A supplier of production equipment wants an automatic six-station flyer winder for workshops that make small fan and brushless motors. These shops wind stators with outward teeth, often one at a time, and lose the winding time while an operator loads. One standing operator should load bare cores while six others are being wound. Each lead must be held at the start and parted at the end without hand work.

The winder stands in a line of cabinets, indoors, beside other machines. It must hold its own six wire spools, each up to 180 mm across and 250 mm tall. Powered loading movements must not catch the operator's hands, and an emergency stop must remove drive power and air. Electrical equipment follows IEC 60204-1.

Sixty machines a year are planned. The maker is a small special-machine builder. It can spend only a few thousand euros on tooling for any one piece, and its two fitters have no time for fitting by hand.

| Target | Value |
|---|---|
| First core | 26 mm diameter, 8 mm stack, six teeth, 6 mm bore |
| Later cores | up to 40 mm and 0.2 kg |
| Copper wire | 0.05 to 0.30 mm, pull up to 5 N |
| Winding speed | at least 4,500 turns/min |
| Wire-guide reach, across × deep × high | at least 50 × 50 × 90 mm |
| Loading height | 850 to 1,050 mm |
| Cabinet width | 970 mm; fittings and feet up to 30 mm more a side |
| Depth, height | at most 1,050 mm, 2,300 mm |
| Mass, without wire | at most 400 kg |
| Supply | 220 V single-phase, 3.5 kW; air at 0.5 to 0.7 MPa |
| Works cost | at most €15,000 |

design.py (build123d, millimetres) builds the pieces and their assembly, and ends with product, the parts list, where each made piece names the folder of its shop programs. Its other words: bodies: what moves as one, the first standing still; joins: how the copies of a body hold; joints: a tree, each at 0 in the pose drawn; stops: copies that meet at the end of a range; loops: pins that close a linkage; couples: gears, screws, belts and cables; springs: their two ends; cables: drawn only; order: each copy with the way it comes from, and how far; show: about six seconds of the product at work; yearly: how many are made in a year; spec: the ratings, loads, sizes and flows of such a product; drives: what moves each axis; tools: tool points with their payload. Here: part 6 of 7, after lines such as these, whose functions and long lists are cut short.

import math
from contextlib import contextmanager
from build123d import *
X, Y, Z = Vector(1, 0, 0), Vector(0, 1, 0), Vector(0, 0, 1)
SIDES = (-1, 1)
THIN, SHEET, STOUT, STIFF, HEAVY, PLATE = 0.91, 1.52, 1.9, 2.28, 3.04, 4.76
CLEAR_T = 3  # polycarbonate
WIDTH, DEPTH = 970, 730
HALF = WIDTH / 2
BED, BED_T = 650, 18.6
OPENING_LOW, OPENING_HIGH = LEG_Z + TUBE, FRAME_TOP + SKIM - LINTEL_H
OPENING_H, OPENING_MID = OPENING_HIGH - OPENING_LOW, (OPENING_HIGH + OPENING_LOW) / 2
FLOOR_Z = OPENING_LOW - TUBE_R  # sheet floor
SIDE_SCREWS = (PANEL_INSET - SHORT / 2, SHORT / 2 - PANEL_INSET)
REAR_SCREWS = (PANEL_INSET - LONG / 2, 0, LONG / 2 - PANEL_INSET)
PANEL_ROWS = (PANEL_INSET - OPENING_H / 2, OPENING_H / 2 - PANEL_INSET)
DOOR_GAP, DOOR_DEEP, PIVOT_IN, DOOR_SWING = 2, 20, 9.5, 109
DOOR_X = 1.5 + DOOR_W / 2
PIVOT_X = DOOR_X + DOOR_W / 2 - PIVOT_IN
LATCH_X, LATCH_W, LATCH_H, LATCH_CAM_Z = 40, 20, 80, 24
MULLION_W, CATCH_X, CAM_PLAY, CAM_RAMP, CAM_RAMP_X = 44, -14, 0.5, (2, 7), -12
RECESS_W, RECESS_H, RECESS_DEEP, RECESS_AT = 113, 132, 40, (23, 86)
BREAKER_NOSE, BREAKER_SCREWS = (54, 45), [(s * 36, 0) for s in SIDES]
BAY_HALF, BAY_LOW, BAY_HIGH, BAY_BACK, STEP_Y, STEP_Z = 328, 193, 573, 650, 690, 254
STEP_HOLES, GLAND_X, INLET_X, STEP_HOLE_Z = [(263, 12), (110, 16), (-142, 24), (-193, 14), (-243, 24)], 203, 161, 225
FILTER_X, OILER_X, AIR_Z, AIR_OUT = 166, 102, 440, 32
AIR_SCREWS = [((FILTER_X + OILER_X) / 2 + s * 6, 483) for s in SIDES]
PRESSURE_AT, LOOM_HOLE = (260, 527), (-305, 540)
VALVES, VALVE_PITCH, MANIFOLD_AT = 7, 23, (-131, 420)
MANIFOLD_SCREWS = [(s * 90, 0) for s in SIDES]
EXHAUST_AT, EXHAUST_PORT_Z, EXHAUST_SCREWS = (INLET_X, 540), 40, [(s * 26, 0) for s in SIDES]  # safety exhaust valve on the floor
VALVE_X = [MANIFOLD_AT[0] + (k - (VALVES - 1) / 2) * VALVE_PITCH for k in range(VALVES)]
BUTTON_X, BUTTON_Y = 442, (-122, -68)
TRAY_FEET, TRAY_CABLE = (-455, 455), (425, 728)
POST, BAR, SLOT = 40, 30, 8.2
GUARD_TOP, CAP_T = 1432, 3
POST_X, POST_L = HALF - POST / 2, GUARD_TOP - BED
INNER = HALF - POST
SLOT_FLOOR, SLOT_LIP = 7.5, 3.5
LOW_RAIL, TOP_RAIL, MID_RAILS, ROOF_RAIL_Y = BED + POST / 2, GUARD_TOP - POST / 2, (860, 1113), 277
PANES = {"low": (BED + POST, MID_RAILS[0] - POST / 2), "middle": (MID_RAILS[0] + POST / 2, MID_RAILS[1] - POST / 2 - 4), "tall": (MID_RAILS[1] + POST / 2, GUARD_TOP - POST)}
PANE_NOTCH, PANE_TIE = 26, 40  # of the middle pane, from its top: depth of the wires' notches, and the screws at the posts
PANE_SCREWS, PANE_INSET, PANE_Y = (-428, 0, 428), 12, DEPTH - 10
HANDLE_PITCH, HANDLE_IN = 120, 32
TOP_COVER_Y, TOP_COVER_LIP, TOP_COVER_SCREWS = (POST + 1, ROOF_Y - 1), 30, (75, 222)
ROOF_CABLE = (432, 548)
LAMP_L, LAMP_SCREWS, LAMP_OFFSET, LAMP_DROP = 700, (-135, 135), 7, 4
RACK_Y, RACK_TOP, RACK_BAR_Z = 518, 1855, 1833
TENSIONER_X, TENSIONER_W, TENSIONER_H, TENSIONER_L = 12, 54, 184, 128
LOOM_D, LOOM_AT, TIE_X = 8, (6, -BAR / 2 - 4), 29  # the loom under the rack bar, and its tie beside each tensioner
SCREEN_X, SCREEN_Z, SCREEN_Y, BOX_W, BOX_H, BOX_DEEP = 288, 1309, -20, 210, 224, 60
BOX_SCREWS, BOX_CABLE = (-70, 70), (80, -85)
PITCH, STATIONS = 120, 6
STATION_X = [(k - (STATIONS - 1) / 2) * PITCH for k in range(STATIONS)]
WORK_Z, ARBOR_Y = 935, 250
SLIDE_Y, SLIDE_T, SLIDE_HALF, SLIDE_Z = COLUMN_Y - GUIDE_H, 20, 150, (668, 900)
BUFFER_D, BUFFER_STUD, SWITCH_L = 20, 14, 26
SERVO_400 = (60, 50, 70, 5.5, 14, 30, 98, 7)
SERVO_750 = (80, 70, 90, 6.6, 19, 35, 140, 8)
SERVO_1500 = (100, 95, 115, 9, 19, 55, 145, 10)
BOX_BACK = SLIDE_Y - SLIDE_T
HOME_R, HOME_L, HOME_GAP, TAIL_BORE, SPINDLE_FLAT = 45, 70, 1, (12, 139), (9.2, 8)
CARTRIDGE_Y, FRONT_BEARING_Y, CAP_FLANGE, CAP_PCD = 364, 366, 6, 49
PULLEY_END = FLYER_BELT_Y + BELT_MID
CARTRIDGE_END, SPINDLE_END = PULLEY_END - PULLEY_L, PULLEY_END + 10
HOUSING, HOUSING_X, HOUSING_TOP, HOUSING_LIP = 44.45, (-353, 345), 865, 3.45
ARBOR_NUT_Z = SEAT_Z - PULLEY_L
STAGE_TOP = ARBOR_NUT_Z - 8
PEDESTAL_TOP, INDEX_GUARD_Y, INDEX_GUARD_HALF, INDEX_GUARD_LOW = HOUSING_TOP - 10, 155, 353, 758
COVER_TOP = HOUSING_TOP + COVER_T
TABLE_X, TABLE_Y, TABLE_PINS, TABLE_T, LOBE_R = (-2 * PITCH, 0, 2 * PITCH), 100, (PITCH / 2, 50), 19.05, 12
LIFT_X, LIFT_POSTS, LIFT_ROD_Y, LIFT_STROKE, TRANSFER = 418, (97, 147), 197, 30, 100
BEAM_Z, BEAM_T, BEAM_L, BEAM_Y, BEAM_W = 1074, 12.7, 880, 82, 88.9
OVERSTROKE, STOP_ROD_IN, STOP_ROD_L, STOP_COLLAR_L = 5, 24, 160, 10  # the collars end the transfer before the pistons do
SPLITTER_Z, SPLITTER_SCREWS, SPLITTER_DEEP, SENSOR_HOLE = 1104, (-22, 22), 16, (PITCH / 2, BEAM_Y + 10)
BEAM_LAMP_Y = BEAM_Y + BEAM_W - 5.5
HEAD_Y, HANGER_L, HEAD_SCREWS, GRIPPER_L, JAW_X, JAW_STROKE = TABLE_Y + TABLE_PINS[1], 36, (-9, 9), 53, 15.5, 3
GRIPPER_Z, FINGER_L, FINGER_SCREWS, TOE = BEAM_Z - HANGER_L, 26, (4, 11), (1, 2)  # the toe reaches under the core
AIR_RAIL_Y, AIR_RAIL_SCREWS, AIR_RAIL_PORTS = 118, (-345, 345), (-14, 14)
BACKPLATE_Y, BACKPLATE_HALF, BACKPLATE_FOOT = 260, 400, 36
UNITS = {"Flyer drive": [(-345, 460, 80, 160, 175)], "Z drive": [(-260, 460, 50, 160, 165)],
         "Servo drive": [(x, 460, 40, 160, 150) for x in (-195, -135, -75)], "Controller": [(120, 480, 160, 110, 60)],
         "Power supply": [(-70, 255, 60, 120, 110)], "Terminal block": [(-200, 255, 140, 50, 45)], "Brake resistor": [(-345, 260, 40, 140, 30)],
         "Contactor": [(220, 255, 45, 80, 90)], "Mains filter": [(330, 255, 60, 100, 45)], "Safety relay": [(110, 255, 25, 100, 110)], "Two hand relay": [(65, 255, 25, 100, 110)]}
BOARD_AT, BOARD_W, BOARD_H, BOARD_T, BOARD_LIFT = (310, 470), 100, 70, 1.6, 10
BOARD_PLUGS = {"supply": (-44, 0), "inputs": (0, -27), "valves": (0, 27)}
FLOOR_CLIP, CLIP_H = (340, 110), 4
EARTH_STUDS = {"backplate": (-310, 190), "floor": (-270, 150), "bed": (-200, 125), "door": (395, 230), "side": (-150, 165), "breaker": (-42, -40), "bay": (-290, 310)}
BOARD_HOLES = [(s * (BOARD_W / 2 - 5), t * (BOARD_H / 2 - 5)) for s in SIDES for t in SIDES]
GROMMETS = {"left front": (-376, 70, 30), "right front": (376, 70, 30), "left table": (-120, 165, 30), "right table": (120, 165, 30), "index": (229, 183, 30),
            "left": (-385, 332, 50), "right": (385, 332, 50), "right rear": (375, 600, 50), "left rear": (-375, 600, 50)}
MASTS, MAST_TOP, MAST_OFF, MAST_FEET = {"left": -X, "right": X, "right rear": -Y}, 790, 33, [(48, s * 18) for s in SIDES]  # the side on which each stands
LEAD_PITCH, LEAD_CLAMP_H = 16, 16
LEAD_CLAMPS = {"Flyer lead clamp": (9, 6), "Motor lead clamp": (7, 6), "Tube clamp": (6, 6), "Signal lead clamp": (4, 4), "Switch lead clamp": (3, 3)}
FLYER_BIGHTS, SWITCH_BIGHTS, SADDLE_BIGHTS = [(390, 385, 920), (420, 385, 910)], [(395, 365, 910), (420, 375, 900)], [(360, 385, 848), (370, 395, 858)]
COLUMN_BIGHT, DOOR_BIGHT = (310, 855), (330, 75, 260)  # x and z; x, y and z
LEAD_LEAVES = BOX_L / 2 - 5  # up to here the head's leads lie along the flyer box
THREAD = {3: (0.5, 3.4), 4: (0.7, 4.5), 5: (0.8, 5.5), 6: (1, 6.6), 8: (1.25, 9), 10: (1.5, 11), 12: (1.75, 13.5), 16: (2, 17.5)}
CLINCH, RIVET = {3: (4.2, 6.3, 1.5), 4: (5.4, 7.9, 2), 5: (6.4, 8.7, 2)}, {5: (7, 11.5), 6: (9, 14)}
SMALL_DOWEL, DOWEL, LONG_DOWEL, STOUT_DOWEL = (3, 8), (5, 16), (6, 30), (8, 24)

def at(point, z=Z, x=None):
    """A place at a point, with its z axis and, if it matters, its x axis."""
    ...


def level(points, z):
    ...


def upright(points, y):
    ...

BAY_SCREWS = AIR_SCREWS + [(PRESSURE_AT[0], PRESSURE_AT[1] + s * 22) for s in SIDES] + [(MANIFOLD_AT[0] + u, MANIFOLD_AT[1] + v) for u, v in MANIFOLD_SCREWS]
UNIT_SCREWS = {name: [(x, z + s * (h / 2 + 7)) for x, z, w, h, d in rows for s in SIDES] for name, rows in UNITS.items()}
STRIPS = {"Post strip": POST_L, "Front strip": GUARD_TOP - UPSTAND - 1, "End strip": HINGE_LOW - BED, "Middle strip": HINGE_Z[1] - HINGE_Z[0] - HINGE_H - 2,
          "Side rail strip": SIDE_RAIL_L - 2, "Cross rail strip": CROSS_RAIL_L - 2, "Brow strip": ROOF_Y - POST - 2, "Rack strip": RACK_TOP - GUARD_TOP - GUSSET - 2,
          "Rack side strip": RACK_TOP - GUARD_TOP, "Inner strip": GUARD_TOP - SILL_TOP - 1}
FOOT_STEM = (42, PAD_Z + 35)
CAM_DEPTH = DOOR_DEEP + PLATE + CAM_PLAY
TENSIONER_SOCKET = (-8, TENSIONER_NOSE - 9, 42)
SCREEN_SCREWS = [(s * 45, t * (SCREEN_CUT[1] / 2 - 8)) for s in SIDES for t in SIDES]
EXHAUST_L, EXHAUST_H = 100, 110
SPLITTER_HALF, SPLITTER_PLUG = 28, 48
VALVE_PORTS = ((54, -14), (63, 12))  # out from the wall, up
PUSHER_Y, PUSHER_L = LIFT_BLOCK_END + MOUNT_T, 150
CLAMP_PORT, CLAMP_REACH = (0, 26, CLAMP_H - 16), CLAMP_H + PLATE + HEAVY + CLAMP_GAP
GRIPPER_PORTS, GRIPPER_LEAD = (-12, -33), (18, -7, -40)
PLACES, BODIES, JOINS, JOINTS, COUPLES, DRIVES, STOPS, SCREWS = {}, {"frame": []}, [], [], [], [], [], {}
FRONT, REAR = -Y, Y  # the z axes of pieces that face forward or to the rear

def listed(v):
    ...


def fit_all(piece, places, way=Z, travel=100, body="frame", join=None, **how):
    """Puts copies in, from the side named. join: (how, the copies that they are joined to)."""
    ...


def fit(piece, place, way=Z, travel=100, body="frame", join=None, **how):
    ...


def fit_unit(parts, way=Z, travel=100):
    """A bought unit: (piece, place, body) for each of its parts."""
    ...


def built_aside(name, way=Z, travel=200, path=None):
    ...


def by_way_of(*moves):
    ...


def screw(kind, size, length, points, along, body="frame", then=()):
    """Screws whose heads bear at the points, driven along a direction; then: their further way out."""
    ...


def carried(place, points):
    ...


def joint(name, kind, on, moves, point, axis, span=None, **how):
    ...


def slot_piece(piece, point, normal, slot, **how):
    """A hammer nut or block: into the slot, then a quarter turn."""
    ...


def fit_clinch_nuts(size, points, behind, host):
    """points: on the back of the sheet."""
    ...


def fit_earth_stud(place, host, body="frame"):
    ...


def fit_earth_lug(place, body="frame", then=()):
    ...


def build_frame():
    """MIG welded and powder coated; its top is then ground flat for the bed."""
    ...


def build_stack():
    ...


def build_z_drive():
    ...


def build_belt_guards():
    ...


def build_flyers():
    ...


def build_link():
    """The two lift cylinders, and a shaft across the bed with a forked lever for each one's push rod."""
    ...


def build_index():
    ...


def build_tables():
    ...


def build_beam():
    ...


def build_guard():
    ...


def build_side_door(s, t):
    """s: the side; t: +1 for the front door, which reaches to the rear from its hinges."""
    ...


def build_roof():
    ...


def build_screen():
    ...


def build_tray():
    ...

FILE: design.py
def build_electrics():
    for piece, rows in UNITS.items():
        fit_all(piece, [at((x, BACKPLATE_Y, z), FRONT) for x, z, *_ in rows], -Y, 280)
        screw("Button", 4, 8, upright(UNIT_SCREWS[piece], BACKPLATE_Y - 2), Y)
    board = at((BOARD_AT[0], BACKPLATE_Y - BOARD_LIFT, BOARD_AT[1]), FRONT)
    fit_all("Board pillar", [at(p, FRONT) for p in carried(board, level(BOARD_HOLES, -BOARD_LIFT))], -Y, 20)
    fit("Valve board", board, -Y, 280)
    screw("Button", 3, 6, carried(board, level(BOARD_HOLES, BOARD_T)), Y)
    for place in PLACES["Earth stud"]:
        fit_earth_lug(place, then=[-Y * 280])
    fit_all("Cable clip", [at((s * FLOOR_CLIP[0], FLOOR_CLIP[1], FLOOR_Z)) for s in SIDES], join=("glue", "Floor-1"), **by_way_of(Z * 60, -Y * 280))


def build_panels():
    for s in SIDES:
        face = at((s * HALF, DEPTH / 2, OPENING_MID), X * s, Y * s)
        with built_aside(f"panel {s}", X * s, 120):
            sheet = fit("Right panel" if s > 0 else "Left panel", face)
            if s > 0:
                back = face * Location((*RECESS_AT, -SHEET - RECESS_DEEP))
                sheet = fit("Breaker box", back, -X, 30, join=("weld", sheet))
            earth = back * at((*EARTH_STUDS["breaker"], 0), -Z, -Y) if s > 0 else face * at((*EARTH_STUDS["side"], -SHEET), -Z, -Y)
            fit_earth_stud(earth, sheet)
            fit_earth_lug(earth)
            if s > 0:
                fit_unit([("Breaker", back, "frame"), ("Breaker lever", back, "frame")], -X, 40)
                screw("Button", 4, 8, carried(back, level(BREAKER_SCREWS, SHEET)), -X)
        screw("Button", 5, 10, carried(face, [(u, v, 0) for u in SIDE_SCREWS for v in PANEL_ROWS]), X * -s)
    face, wall = at((0, DEPTH, OPENING_MID), REAR, -X), lambda x, z: at((x, BAY_BACK, z))
    with built_aside("rear panel", Y, 120):
        bay = fit("Bay", wall(0, STEP_Z))
        fit_clinch_nuts(4, upright(BAY_SCREWS, BAY_BACK - STOUT), -Y, bay)
        earth = at(upright([EARTH_STUDS["bay"]], BAY_BACK - STOUT)[0], FRONT, -Z)
        fit_earth_stud(earth, bay)
        fit_earth_lug(earth)
        cheeks = [fit("Bay cheek", at((s * (BAY_HALF + STOUT / 2), BAY_BACK, STEP_Z), X, Y), X * s, 30, join=("weld", bay)) for s in SIDES]
        fit("Rear panel", face, Y, 30, join=("weld", bay, *cheeks))
        fit("Sheet grommet", at((LOOM_HOLE[0], BAY_BACK, LOOM_HOLE[1]), REAR), Y, 100, join=("snap", bay))
        for s, cheek in zip(SIDES, cheeks):
            fit("Sheet grommet", at((s * (BAY_HALF + STOUT), BAY_BACK + AIR_OUT, AIR_Z), X * s), X * s, 140, join=("snap", cheek))
        on_line = lambda x, y, z, way=Z: at((x, BAY_BACK + AIR_OUT + y, AIR_Z + z), way)
        parts = [("Air unit", wall(0, AIR_Z)), ("Air bowl", on_line(FILTER_X, 0, -26)), ("Air bowl", on_line(OILER_X, 0, -26)), ("Air knob", on_line(FILTER_X, 0, 26)),
                 ("Oil dome", on_line(OILER_X, 0, 26)), ("Air gauge", on_line(FILTER_X, 21, 0, REAR))]
        fit_unit([(*part, "frame") for part in parts], Y, 100)
        screw("Button", 4, 8, upright(AIR_SCREWS, BAY_BACK + 3), -Y)
        fit("Pressure switch", wall(*PRESSURE_AT), Y, 100)
        screw("Button", 4, 8, [(PRESSURE_AT[0], BAY_BACK + 2, PRESSURE_AT[1] + s * 22) for s in SIDES], -Y)
        fit_unit([("Valve manifold", wall(*MANIFOLD_AT), "frame")] + [("Valve coil", wall(x, MANIFOLD_AT[1]), "frame") for x in VALVE_X], Y, 100)
        screw("Cap", 4, 30, [(MANIFOLD_AT[0] + u, BAY_BACK + 22, MANIFOLD_AT[1] + v) for u, v in MANIFOLD_SCREWS], -Y)
        for x, d in STEP_HOLES:
            fit(f"Blanking plug {d}", at((x, STEP_Y, STEP_HOLE_Z), REAR), Y, 30, join=("snap", bay))
        fit("Gland", at((GLAND_X, STEP_Y, STEP_HOLE_Z), REAR), Y, 30)
        fit("Air inlet", at((INLET_X, STEP_Y, STEP_HOLE_Z), REAR), Y, 30)
        fit_all("Gland nut", [at((x, STEP_Y - STOUT, STEP_HOLE_Z), FRONT) for x in (GLAND_X, INLET_X)], -Y, 60)
    screw("Button", 5, 10, carried(face, [(u, v, 0) for u in REAR_SCREWS for v in PANEL_ROWS]), -Y)
    fit("Mains plug", at((-245, BAY_BACK + 20, STEP_Z)), Y, 100, join=("rests", bay))


def build_doors(legs, mullion):
    fit("Door magnet", at((CATCH_X, DOOR_DEEP, OPENING_MID), FRONT), -Y, 30)
    for s, piece in zip(SIDES, ("Left door", "Right door")):
        name = piece.lower()
        for z, up in ((OPENING_LOW, Z), (OPENING_HIGH, -Z)):
            fit("Pivot washer", at((s * PIVOT_X, PIVOT_IN, z), up), -Y, 30)
        with built_aside(name, -Y, 60):
            door = fit(piece, at((s * DOOR_X, 0, OPENING_MID), REAR, X * s), body=name)
            earth = at((s * EARTH_STUDS["door"][0], SHEET, EARTH_STUDS["door"][1]), REAR, X * -s)
            fit_earth_stud(earth, door, name)
            fit_earth_lug(earth, name)
            fit("Cable clip", earth * Location((32, 0, 0)), Y, 20, name, ("glue", door))
            if s > 0:
                spindle = at((LATCH_X, 0, OPENING_MID + LATCH_CAM_Z), REAR)
                case = at((LATCH_X, 0, OPENING_MID), REAR)
                JOINS.append([fit_unit([("Latch case", case, name), ("Latch button", case, name), ("Latch handle", spindle, "latch")], -Y, 40)[0], door, "clamp"])
        for z, up in ((OPENING_LOW, Z), (OPENING_HIGH, -Z)):
            fit("Door pivot", at((s * PIVOT_X, PIVOT_IN, z), up), **by_way_of(up * 50, Y * 60, X * s * 120))
        joint(name, "hinge", "frame", name, (s * PIVOT_X, PIVOT_IN, OPENING_MID), Z * s, (0, DOOR_SWING), holds_by="hand", **({"after": {"latch": 90}} if s > 0 else {}))
        STOPS.extend([{"joint": name, "at": 0, "between": [door, mullion]}, {"joint": name, "at": DOOR_SWING, "between": [door, legs[s, -1]]}])
    fit("Latch cam", spindle * Location((0, 0, CAM_DEPTH)), body="latch", **by_way_of(Y * 40, X * 520))
    screw("Button", 5, 10, carried(spindle, [(0, 0, CAM_DEPTH + HEAVY)]), -Y, "latch", (Y * 30, X * 520))
    joint("latch", "hinge", "right door", "latch", spindle.position, Y, (0, 90), holds_by="hand")


def build_covers():
    """They come last, since other pieces go in through the openings that they close."""
    (low, high), rear_y = PANES["middle"], DEPTH - POST / 2
    for x in PANE_SCREWS:
        slot_piece("Pane block", (x, rear_y, low), Z, X, join=("clamp", "Cross rail-1"))
    for s, post in zip(SIDES, ("Left rear post-1", "Right rear post-1")):
        slot_piece("Pane block", (s * INNER, rear_y, high - PANE_TIE), X * -s, Z, join=("clamp", post))
    fit("Middle pane", at((0, PANE_Y, (low + high) / 2), REAR), Y, 30)
    screw("Button", 5, 12, [(x, PANE_Y + PLATE, low + PANE_INSET) for x in PANE_SCREWS] + [(s * (INNER - PANE_INSET), PANE_Y + PLATE, high - PANE_TIE) for s in SIDES], -Y)
    spots = [(s * POST_X, y) for s in SIDES for y in TOP_COVER_SCREWS]
    for x, y in spots:
        slot_piece("Slot nut", (x, y, GUARD_TOP), Z, Y)
    fit("Top cover", at((0, 0, GUARD_TOP)), Z, 60)
    screw("Button", 5, 12, level(spots, GUARD_TOP + CLEAR_T), -Z)


def build():
    legs, mullion = build_frame()
    build_stack()
    build_flyers()
    build_z_drive()
    build_belt_guards()
    build_link()
    build_index()
    build_tables()
    build_beam()
    build_guard()
    build_electrics()
    build_doors(legs, mullion)
    build_panels()
    build_roof()
    build_screen()
    build_tray()
    for s in SIDES:
        for t in SIDES:
            build_side_door(s, t)
    build_covers()


build()


# ---------------------------------------------------------------- cables and air tubes
# 220 V, 16 A: plug, 3 x 1.5 mm2 cord, breaker (C16, with 30 mA residual-current trip), filter, contactor, terminals, then one lead to each drive.
#   Flyer drive 1.5 kW (8 A, peak 24 A) with the braking resistor; Z drive 750 W with the 24 V brake pair in its motor lead; X, Y and index drives 400 W.
#   Each motor has a power lead and an encoder lead. The drives lose about 200 W, which the 2.8 m2 of cabinet and its louvres shed at 13 K.
#   The cord's earth core runs unbroken to the earth bar; backplate, frame, bed, both doors and the three panels each have their own wire and stud. The motors are earthed by their leads.
# 24 V, 10 A, from the power supply, which is fed ahead of the contactor: controller, safety relay, two-hand relay, touchscreen, both lamps, tensioners, sensor bus.
#   The emergency stop and both door switches go to the safety relay. It drops the contactor, which sets the Z brake, and the exhaust valve (0.125 A), which empties every cylinder;
#   the beam then sinks on its throttles. Its delayed contact takes the 24 V from the valve board a second later, so that no valve springs over under pressure.
#   The two green buttons go to the two-hand relay; tables, lift and transfer move only while it holds its output to the controller.
#   Controller inputs: six limit switches (one of each pair is also home), two home switches, the reed switches of lift, transfer and the three tables, air pressure, the blue button,
#   six wire breaks, and the reed switches of the six grippers, by the sensor bus on the beam.
#   The controller's bus runs from drive to drive. Its outputs switch the seven valve coils (0.125 A each) through the valve board.
# Air, 0.5 to 0.7 MPa: inlet, exhaust valve, slide valve, filter-regulator, lubricator, manifold; valves for lift, transfer, grippers, wire clamps (one port plugged) and the three tables.
# A lead that moves is gripped by the entry on a mast and by a clamp on the moving part, and bends only in the loop between them.
#   Each loop of the XYZ stack is long enough for all three slides at their buffers at once, and bends on 4 diameters or more.
# Winding wire, not drawn: canister, tensioner, the two wire bars, the spindle's tail, its cross eyelet, the hub's eyelet, nozzle, guide nose and shields, tooth.

CABLES = []
EARTH, MAINS, MOTOR, SIGNAL, AIR = "#7fae2a plastic", "black rubber", "#d9741c plastic", "#2a2c2e plastic", "#1f5fd0 plastic"


def cable(d, finish, *runs):
    """Each run is a body and the corners of the way on it; the corners are rounded, and between two runs the cable hangs free."""
    through = []
    for body, *corners in runs:
        spots = [Vector(p) for p in corners]
        ways = [(b - a).normalized() for a, b in zip(spots, spots[1:])]
        points = [(spots[0], ways[0])]
        for here, before, after in zip(spots[1:], ways, ways[1:]):
            reach = 3.3 * d * math.tan(math.radians(before.get_angle(after)) / 2)
            points += [(here - before * reach, before), (here + after * reach, after)]
        points.append((spots[-1], ways[-1]))
        through += [[body, listed(p), listed(way)] for k, (p, way) in enumerate(points) if k == 0 or (p - points[k - 1][0]).length > 1.5]
    CABLES.append({"d": d, "finish": finish, "through": through})


def laid(d, finish, *corners):
    cable(d, finish, ("frame", *corners))


def on_unit(name, side, across=0, out=25, k=0):
    """A point on the top (1) or bottom (-1) of a unit in the cabinet, so far out from the backplate."""
    x, z, _, high, _ = UNITS[name][k]
    return Vector(x + across, BACKPLATE_Y - out, z + side * high / 2)


def at_z(point, z):
    return Vector(Vector(point).X, Vector(point).Y, z)


def at_y(point, y):
    return Vector(Vector(point).X, y, Vector(point).Z)


def at_x(point, x):
    return Vector(x, Vector(point).Y, Vector(point).Z)


def hole(name, dx=0, dy=0, z=BED):
    return Vector(GROMMETS[name][0] + dx, GROMMETS[name][1] + dy, z)


def above(way_up):
    """Where a lead leaves the top of its mast."""
    return at_z(way_up, MAST_TOP + 8)


def bight(side, spot, way=Y):
    """The top of a slack loop, as a run of its own."""
    top = Vector(side * spot[0], *spot[1:])
    return "frame", top, top + way.normalized()


def in_clamp(piece, k, side):
    """The middle of the first (0) or second (1) bore of a twin clamp."""
    return carried(PLACES[piece][k], [(0, SIDES[side] * LEAD_PITCH / 2, LEAD_CLAMP_H / 2)])[0]


def on_board(plug):
    return Vector(BOARD_AT[0] + BOARD_PLUGS[plug][0], BACKPLATE_Y - BOARD_LIFT - BOARD_T, BOARD_AT[1] + BOARD_PLUGS[plug][1])


def link(d, finish, start, end, z):
    """From one unit to another, by way of a level above, below or between them."""
    laid(d, finish, start, at_z(start, z), at_z(end, z), end)


def rise(start, z, lane, target):
    """From the top of a unit up to a level, along y to a lane, and across to the spot under an entry."""
    return [start, at_z(start, z), (start.X, lane, z), *([(target.X, lane, z)] if abs(target.Y - lane) > 0.1 else []), at_z(target, z)]


def wire_earth(cord_end):
    bar = lambda k, out=30: on_unit("Terminal block", -1, 14 * k - 56, out)
    floor, plate, bed, left_door, right_door, side, box, bay = [carried(place, [(16, 0, 3), (44, 0, 3)])[::-1] for place in PLACES["Earth lug"]]
    low, window = FLOOR_Z + CLIP_H, 372
    laid(3.5, EARTH, cord_end, cord_end + (-45, 0, 22), (340, cord_end.Y, window), (340, 120, window), (340, 120, 195), at_y(at_z(bar(8), 195), 120), at_z(bar(8), 195), bar(8))
    laid(3.5, EARTH, bar(0, 4), at_z(bar(0, 4), plate[0].Z), plate[1])
    laid(3.5, EARTH, bar(3), at_z(bar(3), 185), floor[0] + X * 15, floor[1])
    laid(3.5, EARTH, bar(4), at_z(bar(4), 205), (bed[0].X, 70, 205), at_y(bed[0], 70), bed[1])
    for k, s, lug in ((1, -1, left_door), (6, 1, right_door)):
        cable(3.5, EARTH, ("frame", bar(k), at_z(bar(k), low), (s * (FLOOR_CLIP[0] - 22), FLOOR_CLIP[1], low), (s * (FLOOR_CLIP[0] + 40), FLOOR_CLIP[1], low), (s * (FLOOR_CLIP[0] + 40), FLOOR_CLIP[1], low + 40)),
              bight(s, DOOR_BIGHT, -X * s - Y), ("right door" if s > 0 else "left door", *lug))
    laid(3.5, EARTH, bar(2), at_z(bar(2), 172), (side[0].X + 50, bar(2).Y, 172), at_z(side[0] + X * 50, 172), side[0] + (50, 0, -40), side[0], side[1])
    for k, lug, z in ((7, box, 340), (5, bay, 350)):
        laid(3.5, EARTH, bar(k), at_z(bar(k), 182 - k), (bar(k).X, 130 - 2 * k, 182 - k), (160 + k, 130 - 2 * k, 182 - k), (160 + k, 130 - 2 * k, z), (160 + k, lug[0].Y - 30, z), lug[0] - Z * 20, lug[1])


def wire_power():
    coil = [(x, BAY_BACK + 6 + 2.2 * k, STEP_Z + z) for k, (x, z) in enumerate([(-190, 124), (44, 124), (44, 34), (-204, 34), (-204, 114), (34, 114), (34, 44), (-194, 44), (-194, 106)])]
    breaker = Vector(HALF - SHEET - RECESS_DEEP - 25, DEPTH / 2 + RECESS_AT[0], OPENING_MID + RECESS_AT[1])
    laid(8, MAINS, (-245, BAY_BACK + 20, STEP_Z + 52), (-245, BAY_BACK + 20, STEP_Z + 100), *coil, (-20, BAY_BACK + 34, STEP_Z + 106), (160, DEPTH - 8, STEP_Z + 84), (GLAND_X, DEPTH + 16, STEP_Z + 30),
         (GLAND_X, DEPTH + 16, STEP_HOLE_Z), (GLAND_X, 610, STEP_HOLE_Z), (455, 610, STEP_HOLE_Z), (455, 610, 550), at_z(breaker, 550), breaker + Z * 42)
    inlet = on_unit("Mains filter", 1)
    laid(8, MAINS, breaker - Z * 42, at_z(breaker, 345), (inlet.X, 320, 345), at_z(inlet, 345), inlet)
    link(6, MAINS, on_unit("Mains filter", -1, -15), on_unit("Contactor", -1), 176)
    link(5, MAINS, on_unit("Mains filter", -1, 15, 35), on_unit("Power supply", -1, 0, 70), 166)
    link(6, MAINS, on_unit("Contactor", 1), on_unit("Terminal block", 1, 60), 345)
    for k, (name, copy) in enumerate([("Flyer drive", 0), ("Z drive", 0)] + [("Servo drive", j) for j in range(3)]):
        link(6, MAINS, on_unit("Terminal block", 1, 24 * k - 58, 18), on_unit(name, -1, 10, 70 + 12 * k, copy), 320 + 8 * k)
    link(5, MAINS, on_unit("Brake resistor", 1, -10, 16), on_unit("Flyer drive", -1, -10, 56), 355)
    wire_earth(breaker + Z * 42)
    link(4, SIGNAL, on_unit("Power supply", 1, 22, 50), on_unit("Controller", -1, -70, 50), 385)
    link(4, SIGNAL, on_unit("Power supply", 1, 15, 95), on_unit("Safety relay", 1, 0, 100), 335)
    link(4, SIGNAL, on_unit("Safety relay", -1, 0, 90), on_unit("Contactor", -1, 0, 75), 185)
    link(4, SIGNAL, on_unit("Safety relay", 1, 0, 85), on_unit("Controller", -1, -10, 45), 395)
    link(4, SIGNAL, on_unit("Safety relay", -1, 0, 50), on_unit("Two hand relay", -1, 0, 50), 186)
    link(4, SIGNAL, on_unit("Two hand relay", 1, 0, 40), on_unit("Controller", -1, -20, 40), 405)
    start, coils = on_unit("Safety relay", 1, 0, 25), Vector(EXHAUST_AT[0] - 8, EXHAUST_AT[1], FLOOR_Z + EXHAUST_H)
    laid(5, SIGNAL, start, at_z(start, 358), (start.X, coils.Y, 358), at_z(coils, 358), coils)
    for d, start, plug, z in ((4, on_unit("Safety relay", 1, 6, 62), "supply", 352), (5, on_unit("Controller", -1, 60, 45), "inputs", 395)):
        end = on_board(plug)
        laid(d, SIGNAL, start, at_z(start, z), (end.X, 210, z), at_y(end, 210), end)
    bus = [("Controller", -72, 50, 0)] + [("Servo drive", 0, 50, j) for j in (2, 1, 0)] + [("Z drive", 0, 50, 0), ("Flyer drive", 0, 50, 0)]
    for (a, u, v, i), (b, _, _, j) in zip(bus, bus[1:]):
        link(4, "#3c8c50 plastic", on_unit(a, 1, u - 5, v, i), on_unit(b, 1, 5, v, j), 560)


def motor_sockets(piece, sizes, k=0):
    """The faces of the power and the encoder socket."""
    return carried(PLACES[piece][k], [(0, sizes[0] / 2 + 12, u - sizes[6]) for u in (40, 12)])


def wire_motors():
    for j, (d, finish) in enumerate(((7, MOTOR), (6, SIGNAL))):
        drive_top = lambda name, k=0: on_unit(name, 1, 12 - 24 * j, 100, k)
        socket, way_up, grip = motor_sockets("Servo 1500", SERVO_1500)[j], hole("right", 2 * j, 13 - 12 * j), in_clamp("Flyer lead clamp", 0, j)
        cable(d + 2 - 2 * j, finish, ("frame", *rise(drive_top("Flyer drive"), 574 + 12 * j, way_up.Y, way_up), above(way_up)), bight(1, FLYER_BIGHTS[j]),
              ("head", at_x(grip, LEAD_LEAVES), grip - X * 30, socket + X * 52, socket))
        socket, way_up, grip = motor_sockets("Servo 750", SERVO_750)[j], hole("right rear", -7, 11 * j - 10), in_clamp("Motor lead clamp", 0, j)
        cable(d, finish, ("frame", *rise(drive_top("Z drive"), 598 - 27 * j, way_up.Y, way_up), above(way_up)), bight(1, (COLUMN_BIGHT[0], (way_up.Y + grip.Y) / 2, COLUMN_BIGHT[1]), -X),
              ("column", at_z(grip + X * 56, MAST_TOP + 8), grip + X * 56, grip + X * (12 * j - 48), (grip.X + 12 * j - 48, socket.Y + 25, socket.Z), socket + Y * 25, socket))
        socket, way_up, grip = motor_sockets("Servo 400", SERVO_400, 1)[j], hole("left", 14, 8 - 10 * j), in_clamp("Motor lead clamp", 1, j)
        cable(d, finish, ("frame", *rise(drive_top("Servo drive", 0), 609, way_up.Y, way_up), above(way_up)), bight(-1, SADDLE_BIGHTS[j], X + Y * 3),
              ("saddle", grip - X * 12, grip + X * (52 + 10 * j), socket + (52 + 10 * j, 0, 25), socket + Z * 25, socket))
        socket, way_up = motor_sockets("Servo 400", SERVO_400, 0)[j], hole("right", -13, 3 - 9 * j)
        top = socket + Z * (45 - 18 * j)
        laid(d, finish, *rise(drive_top("Servo drive", 1), 576, way_up.Y - 30, way_up)[:-2], (way_up.X - 60, way_up.Y - 30, 576), at_z(way_up, 576), at_z(way_up, top.Z), top, socket)
        socket, way_up = motor_sockets("Servo 400", SERVO_400, 2)[j], hole("index", 9 * j - 5, -3)
        start = on_unit("Servo drive", 1, 0, 115 + 12 * j, 2)
        laid(d - j, finish, start, at_z(start, 576), (way_up.X - 80, start.Y, 576), at_z(way_up, 576), at_z(way_up, socket.Z + 2 * j), socket + Z * 2 * j)


def input_port(k, out=20):
    return on_unit("Controller", 1, 11 * k - 62, out)


def over_the_beam(k):
    """Four leads leave the beam one above the other, between the left lift and the first flyer."""
    return [(-380, y, BEAM_Z + BEAM_T + LEAD_CLAMP_H / 2 + 7 * k) for y in (245, 215)]

def wire_switches():
    tail = lambda k, far: carried(PLACES["Limit switch"][k], [(-SWITCH_L / 2 - u, 0, 7) for u in (far, 0)])
    for k, (s, name) in enumerate(zip(SIDES, ("left rear", "right rear"))):
        way_up = hole(name, -17 * s, -4)
        laid(3, SIGNAL, *rise(input_port(k), 570, 560 - 8 * k, way_up), at_z(way_up, BED + 16), *tail(k, 25))
    way_up, (first, second) = hole("right rear", -4, 13), [in_clamp("Switch lead clamp", 0, j) for j in range(2)]
    cable(3, SIGNAL, ("frame", *rise(input_port(2), 570, 544, way_up), above(way_up)),
          ("saddle", at_z(first + (42, 70, 0), MAST_TOP + 8), first + (42, 70, 0), first + Y * 30, first - Y * 26, tail(2, 16)[0] + Y * 34, *tail(2, 16)))
    cable(3, SIGNAL, ("saddle", *tail(3, 12)[::-1], tail(3, 12)[0] - Y * 24, second + Y * 28, second - Y * 28, tail(2, 11)[0] + Y * 30, *[p + Y * 3 for p in tail(2, 11)]))
    top = [p + Z * 3 for p in tail(5, 10)]
    cable(3, SIGNAL, ("head", *tail(4, 11)[::-1], top[0] - Z * 40, top[1] - Z * 6))
    way_up, grip, lane = hole("left", 11, -11), in_clamp("Switch lead clamp", 1, 0), BOX_BACK + 10
    cable(3, SIGNAL, ("frame", *rise(input_port(3), 601, 298, way_up), above(way_up)), bight(-1, SWITCH_BIGHTS[0]),
          ("head", at_x(grip, -LEAD_LEAVES), grip + X * 25, grip + (25, 0, -22), (grip.X + 35, lane, grip.Z - 22), (grip.X + 45, lane, SLIDE_Z[1] + 4), (-110, lane, SLIDE_Z[1] + 4), top[0] + (0, -5, 21), *top))
    way_up, grip, end = hole("left", 8, -16), in_clamp("Switch lead clamp", 1, 1), carried(PLACES["Home switch"][0], [(0, 0, HOME_L)])[0]
    cable(3, SIGNAL, ("frame", *rise(input_port(4), 601, 292, way_up), above(way_up)), bight(-1, SWITCH_BIGHTS[1]),
          ("head", at_x(grip, -LEAD_LEAVES), grip + X * 19, end + (76, -17, 0), end - Y * 17, end))
    way_up, end = hole("left", 2, -18), carried(PLACES["Home switch"][1], [(0, 0, HOME_L)])[0]
    laid(3, SIGNAL, *rise(input_port(5), 609, 286, way_up), at_z(way_up, end.Z + 13), end + Z * 13, end)
    # reed switches of the right lift and transfer cylinders, and of the tables
    way_up = hole("right", 0, -18)
    laid(3, SIGNAL, *rise(input_port(6), 609, 282, way_up), at_z(way_up, BED + 26), (LIFT_X - 10, 300, BED + 26), (LIFT_X - 10, LIFT_ROD_Y + 20, BED + 26))
    way_up, reed = hole("right", 10, -13), Vector(LIFT_X, PUSHER_Y + 40, BEAM_Z + BEAM_T / 2 - 10.5)
    cable(3, SIGNAL, ("frame", *rise(input_port(7), 609, 274, way_up), above(way_up)), ("lift", reed - Z * 20, reed))
    for k, (x, s, name) in enumerate(zip(TABLE_X, (1, 1, -1), ("left table", "right table", "right table"))):
        start, way_up, reed = input_port(k, 40), hole(name, -9 * s, 4), Vector(x + s * 30, TABLE_Y + 34, BED + 20.5)
        laid(3, SIGNAL, start, at_z(start, 590 + 5 * k), at_z(way_up, 590 + 5 * k), at_z(way_up, BED + 28), reed + X * s * 25, reed)
    # the beam's lamp, and the bus to its grippers
    nodes, lamp = [Vector(x, SENSOR_HOLE[1], SPLITTER_Z) for x in STATION_X], Vector(-LAMP_L / 2, BEAM_LAMP_Y + LAMP_OFFSET, BEAM_Z - LAMP_DROP - 13)
    down = nodes[0] + X * (SENSOR_HOLE[0] - PITCH)
    for j, rest in enumerate(([down, at_z(down, lamp.Z), lamp - X * 18, lamp], [down + (-18, 0, 8), nodes[0] - X * SPLITTER_HALF])):
        way_up, grip = hole("left", 2, -3 - 6 * j), in_clamp("Signal lead clamp", 0, j)
        cable(4, SIGNAL, ("frame", *rise(input_port(3 + j, 40), 593, 280 - 6 * j, way_up), above(way_up)), ("beam", *over_the_beam(1 - j), grip + Y * 18, grip - Y * 18, *rest))
    for a, b in zip(nodes, nodes[1:]):
        cable(4, SIGNAL, ("beam", a + (18, 0, 10), a + (18, 0, 28), b + (-18, 0, 28), b + (-18, 0, 10)))
    for node in nodes:
        reed, down = Vector(node.X, HEAD_Y, GRIPPER_Z) + GRIPPER_LEAD, node + X * SENSOR_HOLE[0]
        cable(3, SIGNAL, ("beam", reed, reed + (26, -3, -10), reed + (64, -18, -8), down + (26, 8, -70), at_z(down, BEAM_Z - 14), down, node + X * SPLITTER_PLUG))


def wire_signals():
    # touchscreen, lamp and buttons
    way_up, corner, lid = hole("right front", 6, -4), (INNER - 8, POST + 12), Vector(SCREEN_X + BOX_CABLE[0], SCREEN_Y + BOX_DEEP, SCREEN_Z + BOX_CABLE[1])
    laid(6, SIGNAL, *rise(input_port(8, 50), 596, way_up.Y, way_up), at_z(way_up, BED + 30), (*corner, BED + 90), (*corner, lid.Z - 70), lid + Y * 32, lid - Y * 14, at_y(lid, SCREEN_Y + 28) + Z * 50)
    way_up, corner, end = hole("right front", 6, 5), (INNER - 4, POST + 22), Vector(LAMP_L / 2, ROOF_RAIL_Y - LAMP_OFFSET, GUARD_TOP - POST - LAMP_DROP - 13)
    laid(4, SIGNAL, *rise(input_port(9, 50), 596, way_up.Y + 12, way_up)[:-2], (way_up.X - 50, way_up.Y + 12, 596), at_z(way_up, 596), at_z(way_up, BED + 24), (*corner, BED + 84), (*corner, end.Z), (corner[0], end.Y, end.Z), end)
    for s, name, rear_button in ((-1, "left front", on_unit("Safety relay", 1, -5, 72)), (1, "right front", input_port(10, 50))):
        for j, start in enumerate((on_unit("Two hand relay", 1, 5 * s, 80), rear_button)):
            way_up, contact, lane = hole(name, -6 * s, 7 - 14 * j), Vector(s * BUTTON_X, BUTTON_Y[j], TRAY_CABLE[1]), s * (TRAY_CABLE[0] + 6 * j - 3)
            low = [at_z(start, 392 + 8 * j), (start.X, 95 - 8 * j, 392 + 8 * j)] if start.Z < 400 else [at_z(start, 598)]
            laid(4, SIGNAL, start, *low, (start.X, 95 - 8 * j, 598), (way_up.X - s * 60, 95 - 8 * j, 598), at_z(way_up, 598), at_z(way_up, contact.Z), (lane, 30, contact.Z),
                 (lane, contact.Y + 42, contact.Z), contact + Y * 10)
    for s, name in zip(SIDES, ("left rear", "right rear")):
        start, way_up, end = on_unit("Safety relay", 1, 5 * s, 50), hole(name, 10 * s, 11), Vector(s * (INNER - 3), DEPTH / 2 + 28, TOP_RAIL - 32)
        laid(4, SIGNAL, start, at_z(start, 368), (start.X, way_up.Y, 368), at_z(way_up, 368), at_z(way_up, BED + 30), (end.X, DEPTH - POST - 5, BED + 110), at_y(end, DEPTH - POST - 5), end)
    # tensioners
    way_up, corner, roof = hole("right rear", 12, -4), (INNER - 16, DEPTH - POST - 8), Vector(*ROOF_CABLE, GUARD_TOP)
    loom_y, loom_z = RACK_Y + LOOM_AT[0], RACK_BAR_Z + LOOM_AT[1]
    laid(LOOM_D, SIGNAL, *rise(input_port(11), 598, 500, way_up), at_z(way_up, BED + 24), (*corner, BED + 110), (*corner, GUARD_TOP - 70), roof - Z * 70, roof + Z * 60, (INNER - 6, loom_y, GUARD_TOP + 140),
         (INNER - 6, loom_y, loom_z - 52), (INNER - 58, loom_y, loom_z), (STATION_X[0] - 30, loom_y, loom_z))
    for x in STATION_X:
        socket = Vector(x + TENSIONER_X, RACK_Y, RACK_BAR_Z + BAR / 2) + TENSIONER_SOCKET
        laid(4, SIGNAL, socket, socket + (0, -30, 0), socket + (-4, -36, -44), (x + 8, RACK_Y - 26, loom_z - 8), (x + 36, loom_y - 4, loom_z - 2))
    # pressure switch and valve coils
    lead = Vector(PRESSURE_AT[0], BAY_BACK - 12, PRESSURE_AT[1] + 3.5)
    laid(3, SIGNAL, input_port(12), at_z(input_port(12), 585), (input_port(12).X, 440, 585), at_y(lead, 560), lead)
    start, through = on_board("valves"), Vector(LOOM_HOLE[0], BAY_BACK, LOOM_HOLE[1])
    coils = [Vector(x, BAY_BACK + 59, MANIFOLD_AT[1] + 86) for x in VALVE_X]
    laid(7, SIGNAL, start, at_y(start, 210), (start.X, 210, 608), (start.X, 300, 608), (start.X, 350, 590), (start.X, 420, 590), (start.X - 60, 470, through.Z), (through.X, 470, through.Z), at_y(through, coils[0].Y), at_z(coils[0], through.Z), coils[0])
    for a, b in zip(coils, coils[1:]):
        link(2.5, SIGNAL, a + X * 4, b - X * 2, a.Z + 16)


def valve_tube(k, j):
    """From port j of valve k down through the step and forward into the cabinet."""
    x, (y, z) = VALVE_X[k] + 10 * j - 5, VALVE_PORTS[j]
    port, low = Vector(VALVE_X[k], BAY_BACK + y, MANIFOLD_AT[1] + z - 8), STEP_Z - 36
    return [port, port - Z * 60, (x, port.Y, STEP_Z + 62), (x, BAY_BACK + 19, STEP_Z + 18), (x, BAY_BACK + 19, low), (x, 590 - 12 * (2 * k + j), low)]


def pipe_air():
    line, feed = Vector(0, BAY_BACK + AIR_OUT, AIR_Z), Vector(MANIFOLD_AT[0], BAY_BACK + 11, MANIFOLD_AT[1])
    inlet, outlet = [Vector(EXHAUST_AT[0], EXHAUST_AT[1] + s * EXHAUST_L / 2, FLOOR_Z + EXHAUST_PORT_Z) for s in (1, -1)]
    laid(8, AIR, (INLET_X, STEP_Y - 14, STEP_HOLE_Z), (INLET_X, STEP_Y - 42, STEP_HOLE_Z), inlet + Y * 18, inlet)
    corner = Vector(BAY_HALF + 40, outlet.Y - 30, outlet.Z)
    laid(8, AIR, outlet, outlet - Y * 30, corner, at_z(corner, AIR_Z), line + X * corner.X, line + X * (FILTER_X + 92))
    laid(8, AIR, line + X * (OILER_X - 40), line + (10, 12, 0), line + (-16, 36, -40), line + (4, 36, -96), line + (70, 28, -96), line + (72, -6, -44), feed + X * 165, feed + X * 112)
    tap = Vector(PRESSURE_AT[0], BAY_BACK - 12, PRESSURE_AT[1] - 3)
    laid(4, AIR, feed - X * 112, feed - X * 140, line - X * (BAY_HALF - 25), line - X * (BAY_HALF + 30), (-BAY_HALF - 30, 618, AIR_Z), (tap.X, 618, AIR_Z), at_y(tap, 618), tap)
    for j in range(2):
        def beside(k, way_up):
            tube = valve_tube(k, j)
            z = 440 + 10 * (2 * k + j)
            return [*tube, at_z(tube[-1], z), (way_up.X * 0.7, tube[-1][1], z), at_z(way_up, z)]

        way_up, z = hole("left", -12 + 7 * j, -11 - 4 * j), BED + (12, 40)[j]
        laid(4, AIR, *beside(0, way_up), at_z(way_up, z + 8), (-LIFT_X, 270, z), (-LIFT_X, LIFT_ROD_Y + 30, z))
        laid(4, AIR, *[(s * x, y, z) for s in SIDES for x, y in [(LIFT_X - 5, LIFT_ROD_Y + 25), (LIFT_X - 30, LIFT_ROD_Y + 25), (LIFT_X - 60, ARBOR_Y)][::-s]])
        ports = [Vector(s * LIFT_X, PUSHER_Y + (8, PUSHER_L - 10)[j], BEAM_Z + BEAM_T / 2 - 20) for s in SIDES]
        for tee, port, way_up in zip((0, -3), ports, (hole("left", -15, 10 * j - 3), hole("right", 15, 10 * j - 4))):  # the right tube branches off the left one
            cable(4, AIR, ("frame", *beside(1, way_up)[tee:], above(way_up)), ("lift", port - Z * 20, port))
        way_up, grip = hole("left", 1, 14 - 9 * j), in_clamp("Tube clamp", 0, j)
        cable(6, AIR, ("frame", *beside(2, way_up), above(way_up)), ("beam", *over_the_beam(3 - j), grip + Y * 22, at_y(grip, AIR_RAIL_Y + 22)))
        for x in STATION_X:
            outlet, port = Vector(x + AIR_RAIL_PORTS[j], AIR_RAIL_Y, BEAM_Z - 2), Vector(x + 25, HEAD_Y, GRIPPER_Z + GRIPPER_PORTS[1 - j])
            cable(4, AIR, ("beam", outlet, outlet - Z * 16, port + (52 - 12 * j, -30, 4), port + (40 - 8 * j, 0, 0), port))

        def ahead(k, way_up):
            tube, n = valve_tube(k, j), 2 * k + j - 6
            x, z = 8 * n - 34, 420 + 12 * n
            return [*tube, at_z(tube[-1], z), (x, tube[-1][1], z), (x, 240 - 8 * n, z), (x, 240 - 8 * n, 612), at_z(way_up, 612)]

        for k, (x, s, name) in enumerate(zip(TABLE_X, (1, 1, -1), ("left table", "right table", "right table"))):
            way_up, port = hole(name, -s * (3 + 5 * j), 5 - 10 * j), Vector(x + s * 68, TABLE_Y + 32 * j - 16, BED + 20)
            laid(4, AIR, *ahead(4 + k, way_up), at_z(way_up, port.Z), (way_up.X, port.Y, port.Z), port)
        if j:
            way_up, z = hole("left table", 6, 0), COVER_TOP + 14
            ports = [carried(place, [CLAMP_PORT])[0] for place in PLACES["Clamp cylinder"]]
            front = at_y(way_up, INDEX_GUARD_Y - 6)
            laid(4, AIR, *ahead(3, way_up), at_z(way_up, BED + 50), at_z(front, BED + 85), at_z(front, z), at_z(ports[1], z), ports[1])
            for a, b in zip(ports, ports[1:]):
                link(4, AIR, a + X * 2, b - X * 2, z)


wire_power()
wire_motors()
wire_switches()
wire_signals()
pipe_air()


# ---------------------------------------------------------------- the list of pieces

GREY, CREAM, BLACK, BLUE = "#50565a paint", "#e3e4d0 paint", "black plastic", "#1f86d6 plastic"
S235, DC01, STAINLESS, AL, EXTRUDED = "mild steel S235", "steel DC01", "stainless steel 304", "aluminium 6061-T6", "aluminium 6063-T6"
PIECES = {}


def made(material, finish, *names, **more):
    for name in names:
        PIECES[name] = {"folder": name.lower().replace(" ", "_"), "material": material, "finish": finish, **more}


def bought(what, *parts):
    """A standard part or a unit: (name, finish, material, grams, threads) for each of its parts."""
    for name, finish, material, grams, *threads in parts:
        PIECES[name] = {"bought": what, "finish": finish, "material": material, "grams": grams, **({"threads": sum(threads, [])} if threads else {})}


def threads(male, size, points, along, length, pitch=None):
    return [{"male": male, "d": size, "pitch": pitch or THREAD[size][0], "from": listed(p), "to": listed(Vector(p) + along * length)} for p in points]


def holes(size, points, along, length, pitch=None):
    return threads(False, size, points, along, length, pitch)


def stud(size, z0, z1, pitch=None):
    return threads(True, size, [(0, 0, z0)], Z, z1 - z0, pitch)


def bore(size, z0, z1, pitch=None):
    return threads(False, size, [(0, 0, z0)], Z, z1 - z0, pitch)


made(S235, GREY, "Leg", "Long sill", "Short sill", "Long lintel", "Short lintel", "Cross tube", "Corner pad", "Side strip", "Rear strip", "Mullion", "Floor", "Bed", "Roof", "Header")
made(DC01, CREAM, "Left door", "Right door", "Left panel", "Right panel", "Breaker box", "Rear panel", "Bay", "Bay cheek")
made(DC01, "#646a6a paint", "Screen box", "Screen lid")
made(DC01, "#35393c paint", "Index guard")
made("galvanised steel DX51D", "zinc steel", "Backplate")
made(S235, "zinc steel", "Latch cam", "Index bracket", "Flyer home disc", "Index home disc", "Cylinder mount", "Clamp bracket", "Cable mast", "Link bracket")
made("FR4", "green plastic", "Valve board")
made(STAINLESS, "stainless steel", "Tray top", "Tray back", "Tray cheek", "Tray divider", "Tray floor", "Sill", "Hood", "Long hood", "End hood", "Left shield", "Right shield", "Index cover", "Finger", "Wire bar", "Z guard")
made("PC", "clear", "Belt guard", "Shutter", "Top cover")
made("stainless steel 420", "stainless steel", "Clamp anvil", "Clamp jaw")
made(EXTRUDED, "aluminium", "Front post", "Left rear post", "Right rear post", "Low side rail", "Top side rail", "Low rear rail", "Cross rail", "Rack post", "Rack bar", "Hinge stile", "Meeting stile", "Door rail")
made("PVC", BLUE, *STRIPS)
made("acrylic", "#8a7238 plastic", "Door pane", "Low pane", "Middle pane", "Tall pane")
made("aluminium 5052-H32", "white paint", "Name plate")
made("cast iron", "#35393c paint", "Saddle", "Column", "Z slide")
made(AL, "aluminium", "Knuckle", "Motor bracket", "Nut bracket", "Z nut bracket", "Z plate", "Flyer box", "Cartridge", "Bearing cap", "Flyer", "Idler spacer",
     "Index housing", "Pedestal", "Arbor spacer", "Table post", "Table", "Lift block", "Beam", "Hanger")
made("alloy steel 42CrMo4", "steel", "Spindle", threads=stud(20, PULLEY_END - FRONT_BEARING_Y - 1, SPINDLE_END - FRONT_BEARING_Y, 1))
made("alloy steel 42CrMo4", "steel", "Arbor", threads=stud(15, STAGE_TOP - HOUSING_TOP, ARBOR_NUT_Z + 1 - HOUSING_TOP, 1))
made("steel C45", "blackened steel", "Spindle spacer", "Arbor sleeve", "Link shaft")
made(S235, "blackened steel", "Guide carrier", "Link lever")
made("stainless steel 303", "stainless steel", "Fixture", "Table pin", "Push rod")
made("tool steel O1", "steel", "Guide nose", "Guide keeper")
made("spring steel", "steel", "Keeper spring")
made("hardened shaft steel", "chrome", "Lift post")

for screw_name, (screw_kind, screw_size, screw_length) in SCREWS.items():
    standard = {"Cap": "ISO4762", "Button": "ISO7380", "Countersunk": "ISO10642", "Set": "ISO4026"}[screw_kind]
    PIECES[screw_name] = {"bought": f"{standard} M{screw_size}x{screw_length}", "finish": "blackened steel" if screw_kind in ("Cap", "Set") else "stainless steel"}
PIECES.update({"Nut M5": {"bought": "ISO4032 M5"}, "Nut M4": {"bought": "ISO4032 M4"}, "Locking nut M6": {"bought": "ISO7040 M6"},
               "Balance pin": {"bought": "ISO2338 6x12"}, "Foot nut": {"bought": "ISO4035 M16"}, "Keeper dog": {"bought": "ISO2338 2x8"},
               "Nut M6": {"bought": "ISO4032 M6"}, "Switch nut": {"bought": "ISO4035 M8x1"}, "Stop rod": {"bought": f"ROD M6x{STOP_ROD_L}"}})
PIECES.update({f"Dowel {d}x{length}": {"bought": f"ISO2338 {d}x{length}"} for d, length in (SMALL_DOWEL, DOWEL, LONG_DOWEL, STOUT_DOWEL)})
for bearing_kind, number in (("Front", 6004), ("Guide", 6901), ("Arbor", 6002)):
    PIECES.update({f"{bearing_kind} bearing {ring}": {"bought": f"BEARING {number}"} for ring in ("inner", "outer")})

STEEL = ("steel", "steel")
bought("ball bearing 6904-2RZ, 20 x 37 x 9", ("Rear bearing inner", *STEEL, 12), ("Rear bearing outer", *STEEL, 24))
bought("bearing locknut M12x1 with locking screw", ("Locknut M12", "blackened steel", "steel", 12, bore(12, 0, 7, 1)))
bought("self-locking bearing nut M15x1, 25 x 5", ("Locknut M15", "blackened steel", "steel", 10, bore(15, 0, 5, 1)))
bought("self-locking bearing nut M20x1, 32 x 6", ("Locknut M20", "blackened steel", "steel", 19, bore(20, 0, 6, 1)))
bought("levelling foot M16, 90 mm, with rubber pad", ("Foot", "chrome", "steel", 480, stud(16, *FOOT_STEM)), ("Foot pad", "#d9611c plastic", "rubber", 80))
bought("swivel caster 50 mm, stem M12, 130 kg", ("Caster fork", "blackened steel", "steel", 320, stud(12, 0, 14)), ("Caster wheel", BLACK, "PA6", 50))
bought("shoulder screw 6 x 3.8, M5", ("Door pivot", *STEEL, 4, stud(5, -7, 0)))
bought("nylon thrust washer 6.2 x 12 x 2", ("Pivot washer", "white plastic", "PA6", 0.2))
bought("magnetic door catch 14 mm, stud M4", ("Door magnet", "zinc steel", "steel", 18, stud(4, -PLATE, 0)))
bought("flush push-button cabinet latch with spring clip, quarter turn", ("Latch case", "#3a3d40 paint", "zinc", 90), ("Latch button", "#c8281e plastic", "ABS", 1),
       ("Latch handle", "#55595c paint", "zinc", 35, bore(5, CAM_DEPTH + HEAVY - 10, CAM_DEPTH + HEAVY - 0.2)))
bought("hammer nut M5 for slot 8", ("Slot nut", "zinc steel", "steel", 3, bore(5, -SLOT_LIP - 4, -SLOT_LIP)))
bought("hammer nut M5 for slot 8, narrow", ("Small slot nut", "zinc steel", "steel", 1.5, bore(5, -SLOT_LIP - 3, -SLOT_LIP)))
bought("quarter-turn panel clip block M5 for slot 8", ("Pane block", BLACK, "PA6-GF30", 10, holes(5, [(0, -10, PANE_INSET)], Y, 20)))
bought("profile end cap 40 x 40", ("End cap", BLACK, "PA6", 6))
bought("die-cast corner bracket 38 x 38 x 28", ("Gusset", "#3a3d40 paint", "aluminium A380", 36))
bought("die-cast profile hinge 48 mm", ("Hinge post leaf", "chrome", "zinc", 55), ("Hinge door leaf", "chrome", "zinc", 45))
bought("bow handle 120 mm, M6", ("Handle", "aluminium", "aluminium 6063-T6", 100, holes(6, [(0, s * HANDLE_PITCH / 2, 0) for s in SIDES], Z, 12)))
bought("coded safety switch with magnetic catch for two doors, 30 N each, 24 V", ("Door switch", BLACK, "PA6-GF30", 50))
bought("coded magnet actuator with steel strike plate", ("Door actuator", BLACK, "PA6-GF30", 14))
bought("LED machine lamp 24 V 10 W, 700 mm", ("Lamp", "white plastic", "PC", 260))
bought("spring clip for a 24 mm lamp", ("Lamp clip", "zinc steel", "spring steel", 4))
bought("clear wire-spool canister 212 x 310 with base and lid", ("Canister base", BLACK, "ABS", 160), ("Canister", "clear", "acrylic", 570), ("Canister lid", "clear", "acrylic", 140))
bought("cable tie 3.6 x 200", ("Cable tie", "white plastic", "PA6", 0.7))
PIECES["Lamp clip"]["flexible"] = PIECES["Cable tie"]["flexible"] = True
bought("magnetic wire tensioner 10-500 gf with wire-break switch, 24 V", ("Tensioner", "#4a9cc6 paint", "aluminium A380", 900, bore(6, -2.5, 12.5)), ("Tensioner dial", "aluminium", AL, 90),
       ("Tensioner knob", BLACK, "ABS", 20), ("Tensioner wheel", BLACK, "acetal (POM)", 5), ("Tensioner arm", "blackened steel", "steel", 12))
bought("7 inch touchscreen 24 V 8 W", ("Touchscreen", "#34383a plastic", "ABS", 480, holes(4, level(SCREEN_SCREWS, 28), -Z, 10)), ("Touchscreen glass", "#7d8484 plastic", "glass", 55))
bought("22 mm push button with contact blocks, 24 V", ("Button", "chrome", "zinc", 50, stud(22, -14, 0, 1)), ("Green cap", "#17956b plastic", "PC", 2), ("Blue cap", "#1c3f8f plastic", "PC", 2))
bought("22 mm emergency stop button, latching, two break contacts, 24 V", ("Stop button", "chrome", "zinc", 60, stud(22, -14, 0, 1)), ("Red cap", "#b3201c plastic", "PC", 6))
bought("touchscreen fixing clip", ("Screen clip", "zinc steel", "steel", 14))
bought("ring cable lug M4, 2.5 mm2", ("Earth lug", "copper", "copper", 2))
bought("weld stud M4 x 8 with 12 mm flange", ("Earth stud", "copper", "steel", 1.6, stud(4, 1, 8)))
for nut_size, (_, _, nut_high) in CLINCH.items():
    bought(f"self-clinching nut M{nut_size}", (f"Clinch nut M{nut_size}", "zinc steel", "steel", {3: 0.4, 4: 0.7, 5: 0.8}[nut_size], bore(nut_size, -1.8, nut_high)))
for nut_size, (_, nut_long) in RIVET.items():
    bought(f"countersunk rivet nut M{nut_size}", (f"Rivet nut M{nut_size}", "zinc steel", "steel", {5: 1.7, 6: 3.8}[nut_size], bore(nut_size, -nut_long, 0)))
bought("self-adhesive cable clip for 3.5 mm", ("Cable clip", "white plastic", "PA6", 0.6))
bought("parallel key DIN 6885 A 4 x 4 x 20", ("Key", *STEEL, 2.4))
bought("push button fixing nut M22x1", ("Button nut", BLACK, "PA6", 3, bore(22, 0, 5, 1)))
bought("legend plate for a 22 mm button", ("Legend plate", BLACK, "ABS", 1.5))
for entry_name, (_, _, entry_d) in GROMMETS.items():
    for entry_kind in ("entry", "mast entry")[:1 + (entry_name in MASTS)]:
        bought(f"multi-cable entry with membrane and strain relief, {entry_d} mm, {entry_name} {entry_kind}", (f"{entry_name.capitalize()} {entry_kind}", "black rubber", "rubber", round(entry_d ** 2 / 180)))
for clamp_name, (first_d, second_d) in LEAD_CLAMPS.items():
    bought(f"twin cable clamp for {first_d} and {second_d} mm", (clamp_name, BLACK, "PA6", 8))
for _, plug_d in STEP_HOLES:
    bought(f"blanking plug {plug_d} mm", (f"Blanking plug {plug_d}", "black rubber", "rubber", round(plug_d ** 2 / 250, 1)))
bought("cable grommet 16 mm", ("Sheet grommet", "black rubber", "rubber", 0.8))
bought("cable grommet 18 mm", ("Roof grommet", "black rubber", "rubber", 1))
bought("cable grommet 20 mm", ("Tray grommet", "black rubber", "rubber", 1.4))
bought("toothed lock washer DIN 6797 A M4", ("Toothed washer", "zinc steel", "steel", 0.1))
bought("wide washer ISO 7093 M6", ("Wide washer", "stainless steel", STAINLESS, 2.8))
bought("cable gland M16x1.5, clamps 5 to 10 mm", ("Gland", BLACK, "PA6", 8, stud(16, -8, 0, 1.5)))
bought("bulkhead push-in air fitting 8 mm, M16x1.5", ("Air inlet", "chrome", "brass C360", 35, stud(16, -22, 0, 1.5)))
bought("gland locknut M16x1.5", ("Gland nut", BLACK, "PA6", 2, bore(16, 0, 5, 1.5)))
bought("air preparation unit G1/4 with slide valve, backflow filter-regulator, gauge and lubricator, 1 MPa", ("Air unit", "#4c86c8 paint", "aluminium A380", 480), ("Air bowl", "#c9ccc4 plastic", "PC", 60),
       ("Air knob", BLACK, "acetal (POM)", 40), ("Oil dome", BLACK, "PC", 5), ("Air gauge", "white plastic", "ABS", 25))
bought("digital pressure switch 1 MPa, 24 V", ("Pressure switch", "#b9bcb8 plastic", "ABS", 60))
bought("dual-channel safety exhaust valve G1/4, 3/2 normally closed, monitored, with soft start and silencer, 24 V 3 W", ("Exhaust valve", "aluminium", AL, 680))
bought("sensor bus module for two reed switches, 24 V", ("Sensor splitter", BLACK, "PBT-GF30", 28, holes(4, [(x, 0, 0) for x in SPLITTER_SCREWS], Y, 8)))
bought("valve manifold with seven 5/2 solenoid valves, 24 V 3 W each", ("Valve manifold", "aluminium", AL, 1500), ("Valve coil", BLACK, "PBT-GF30", 70))
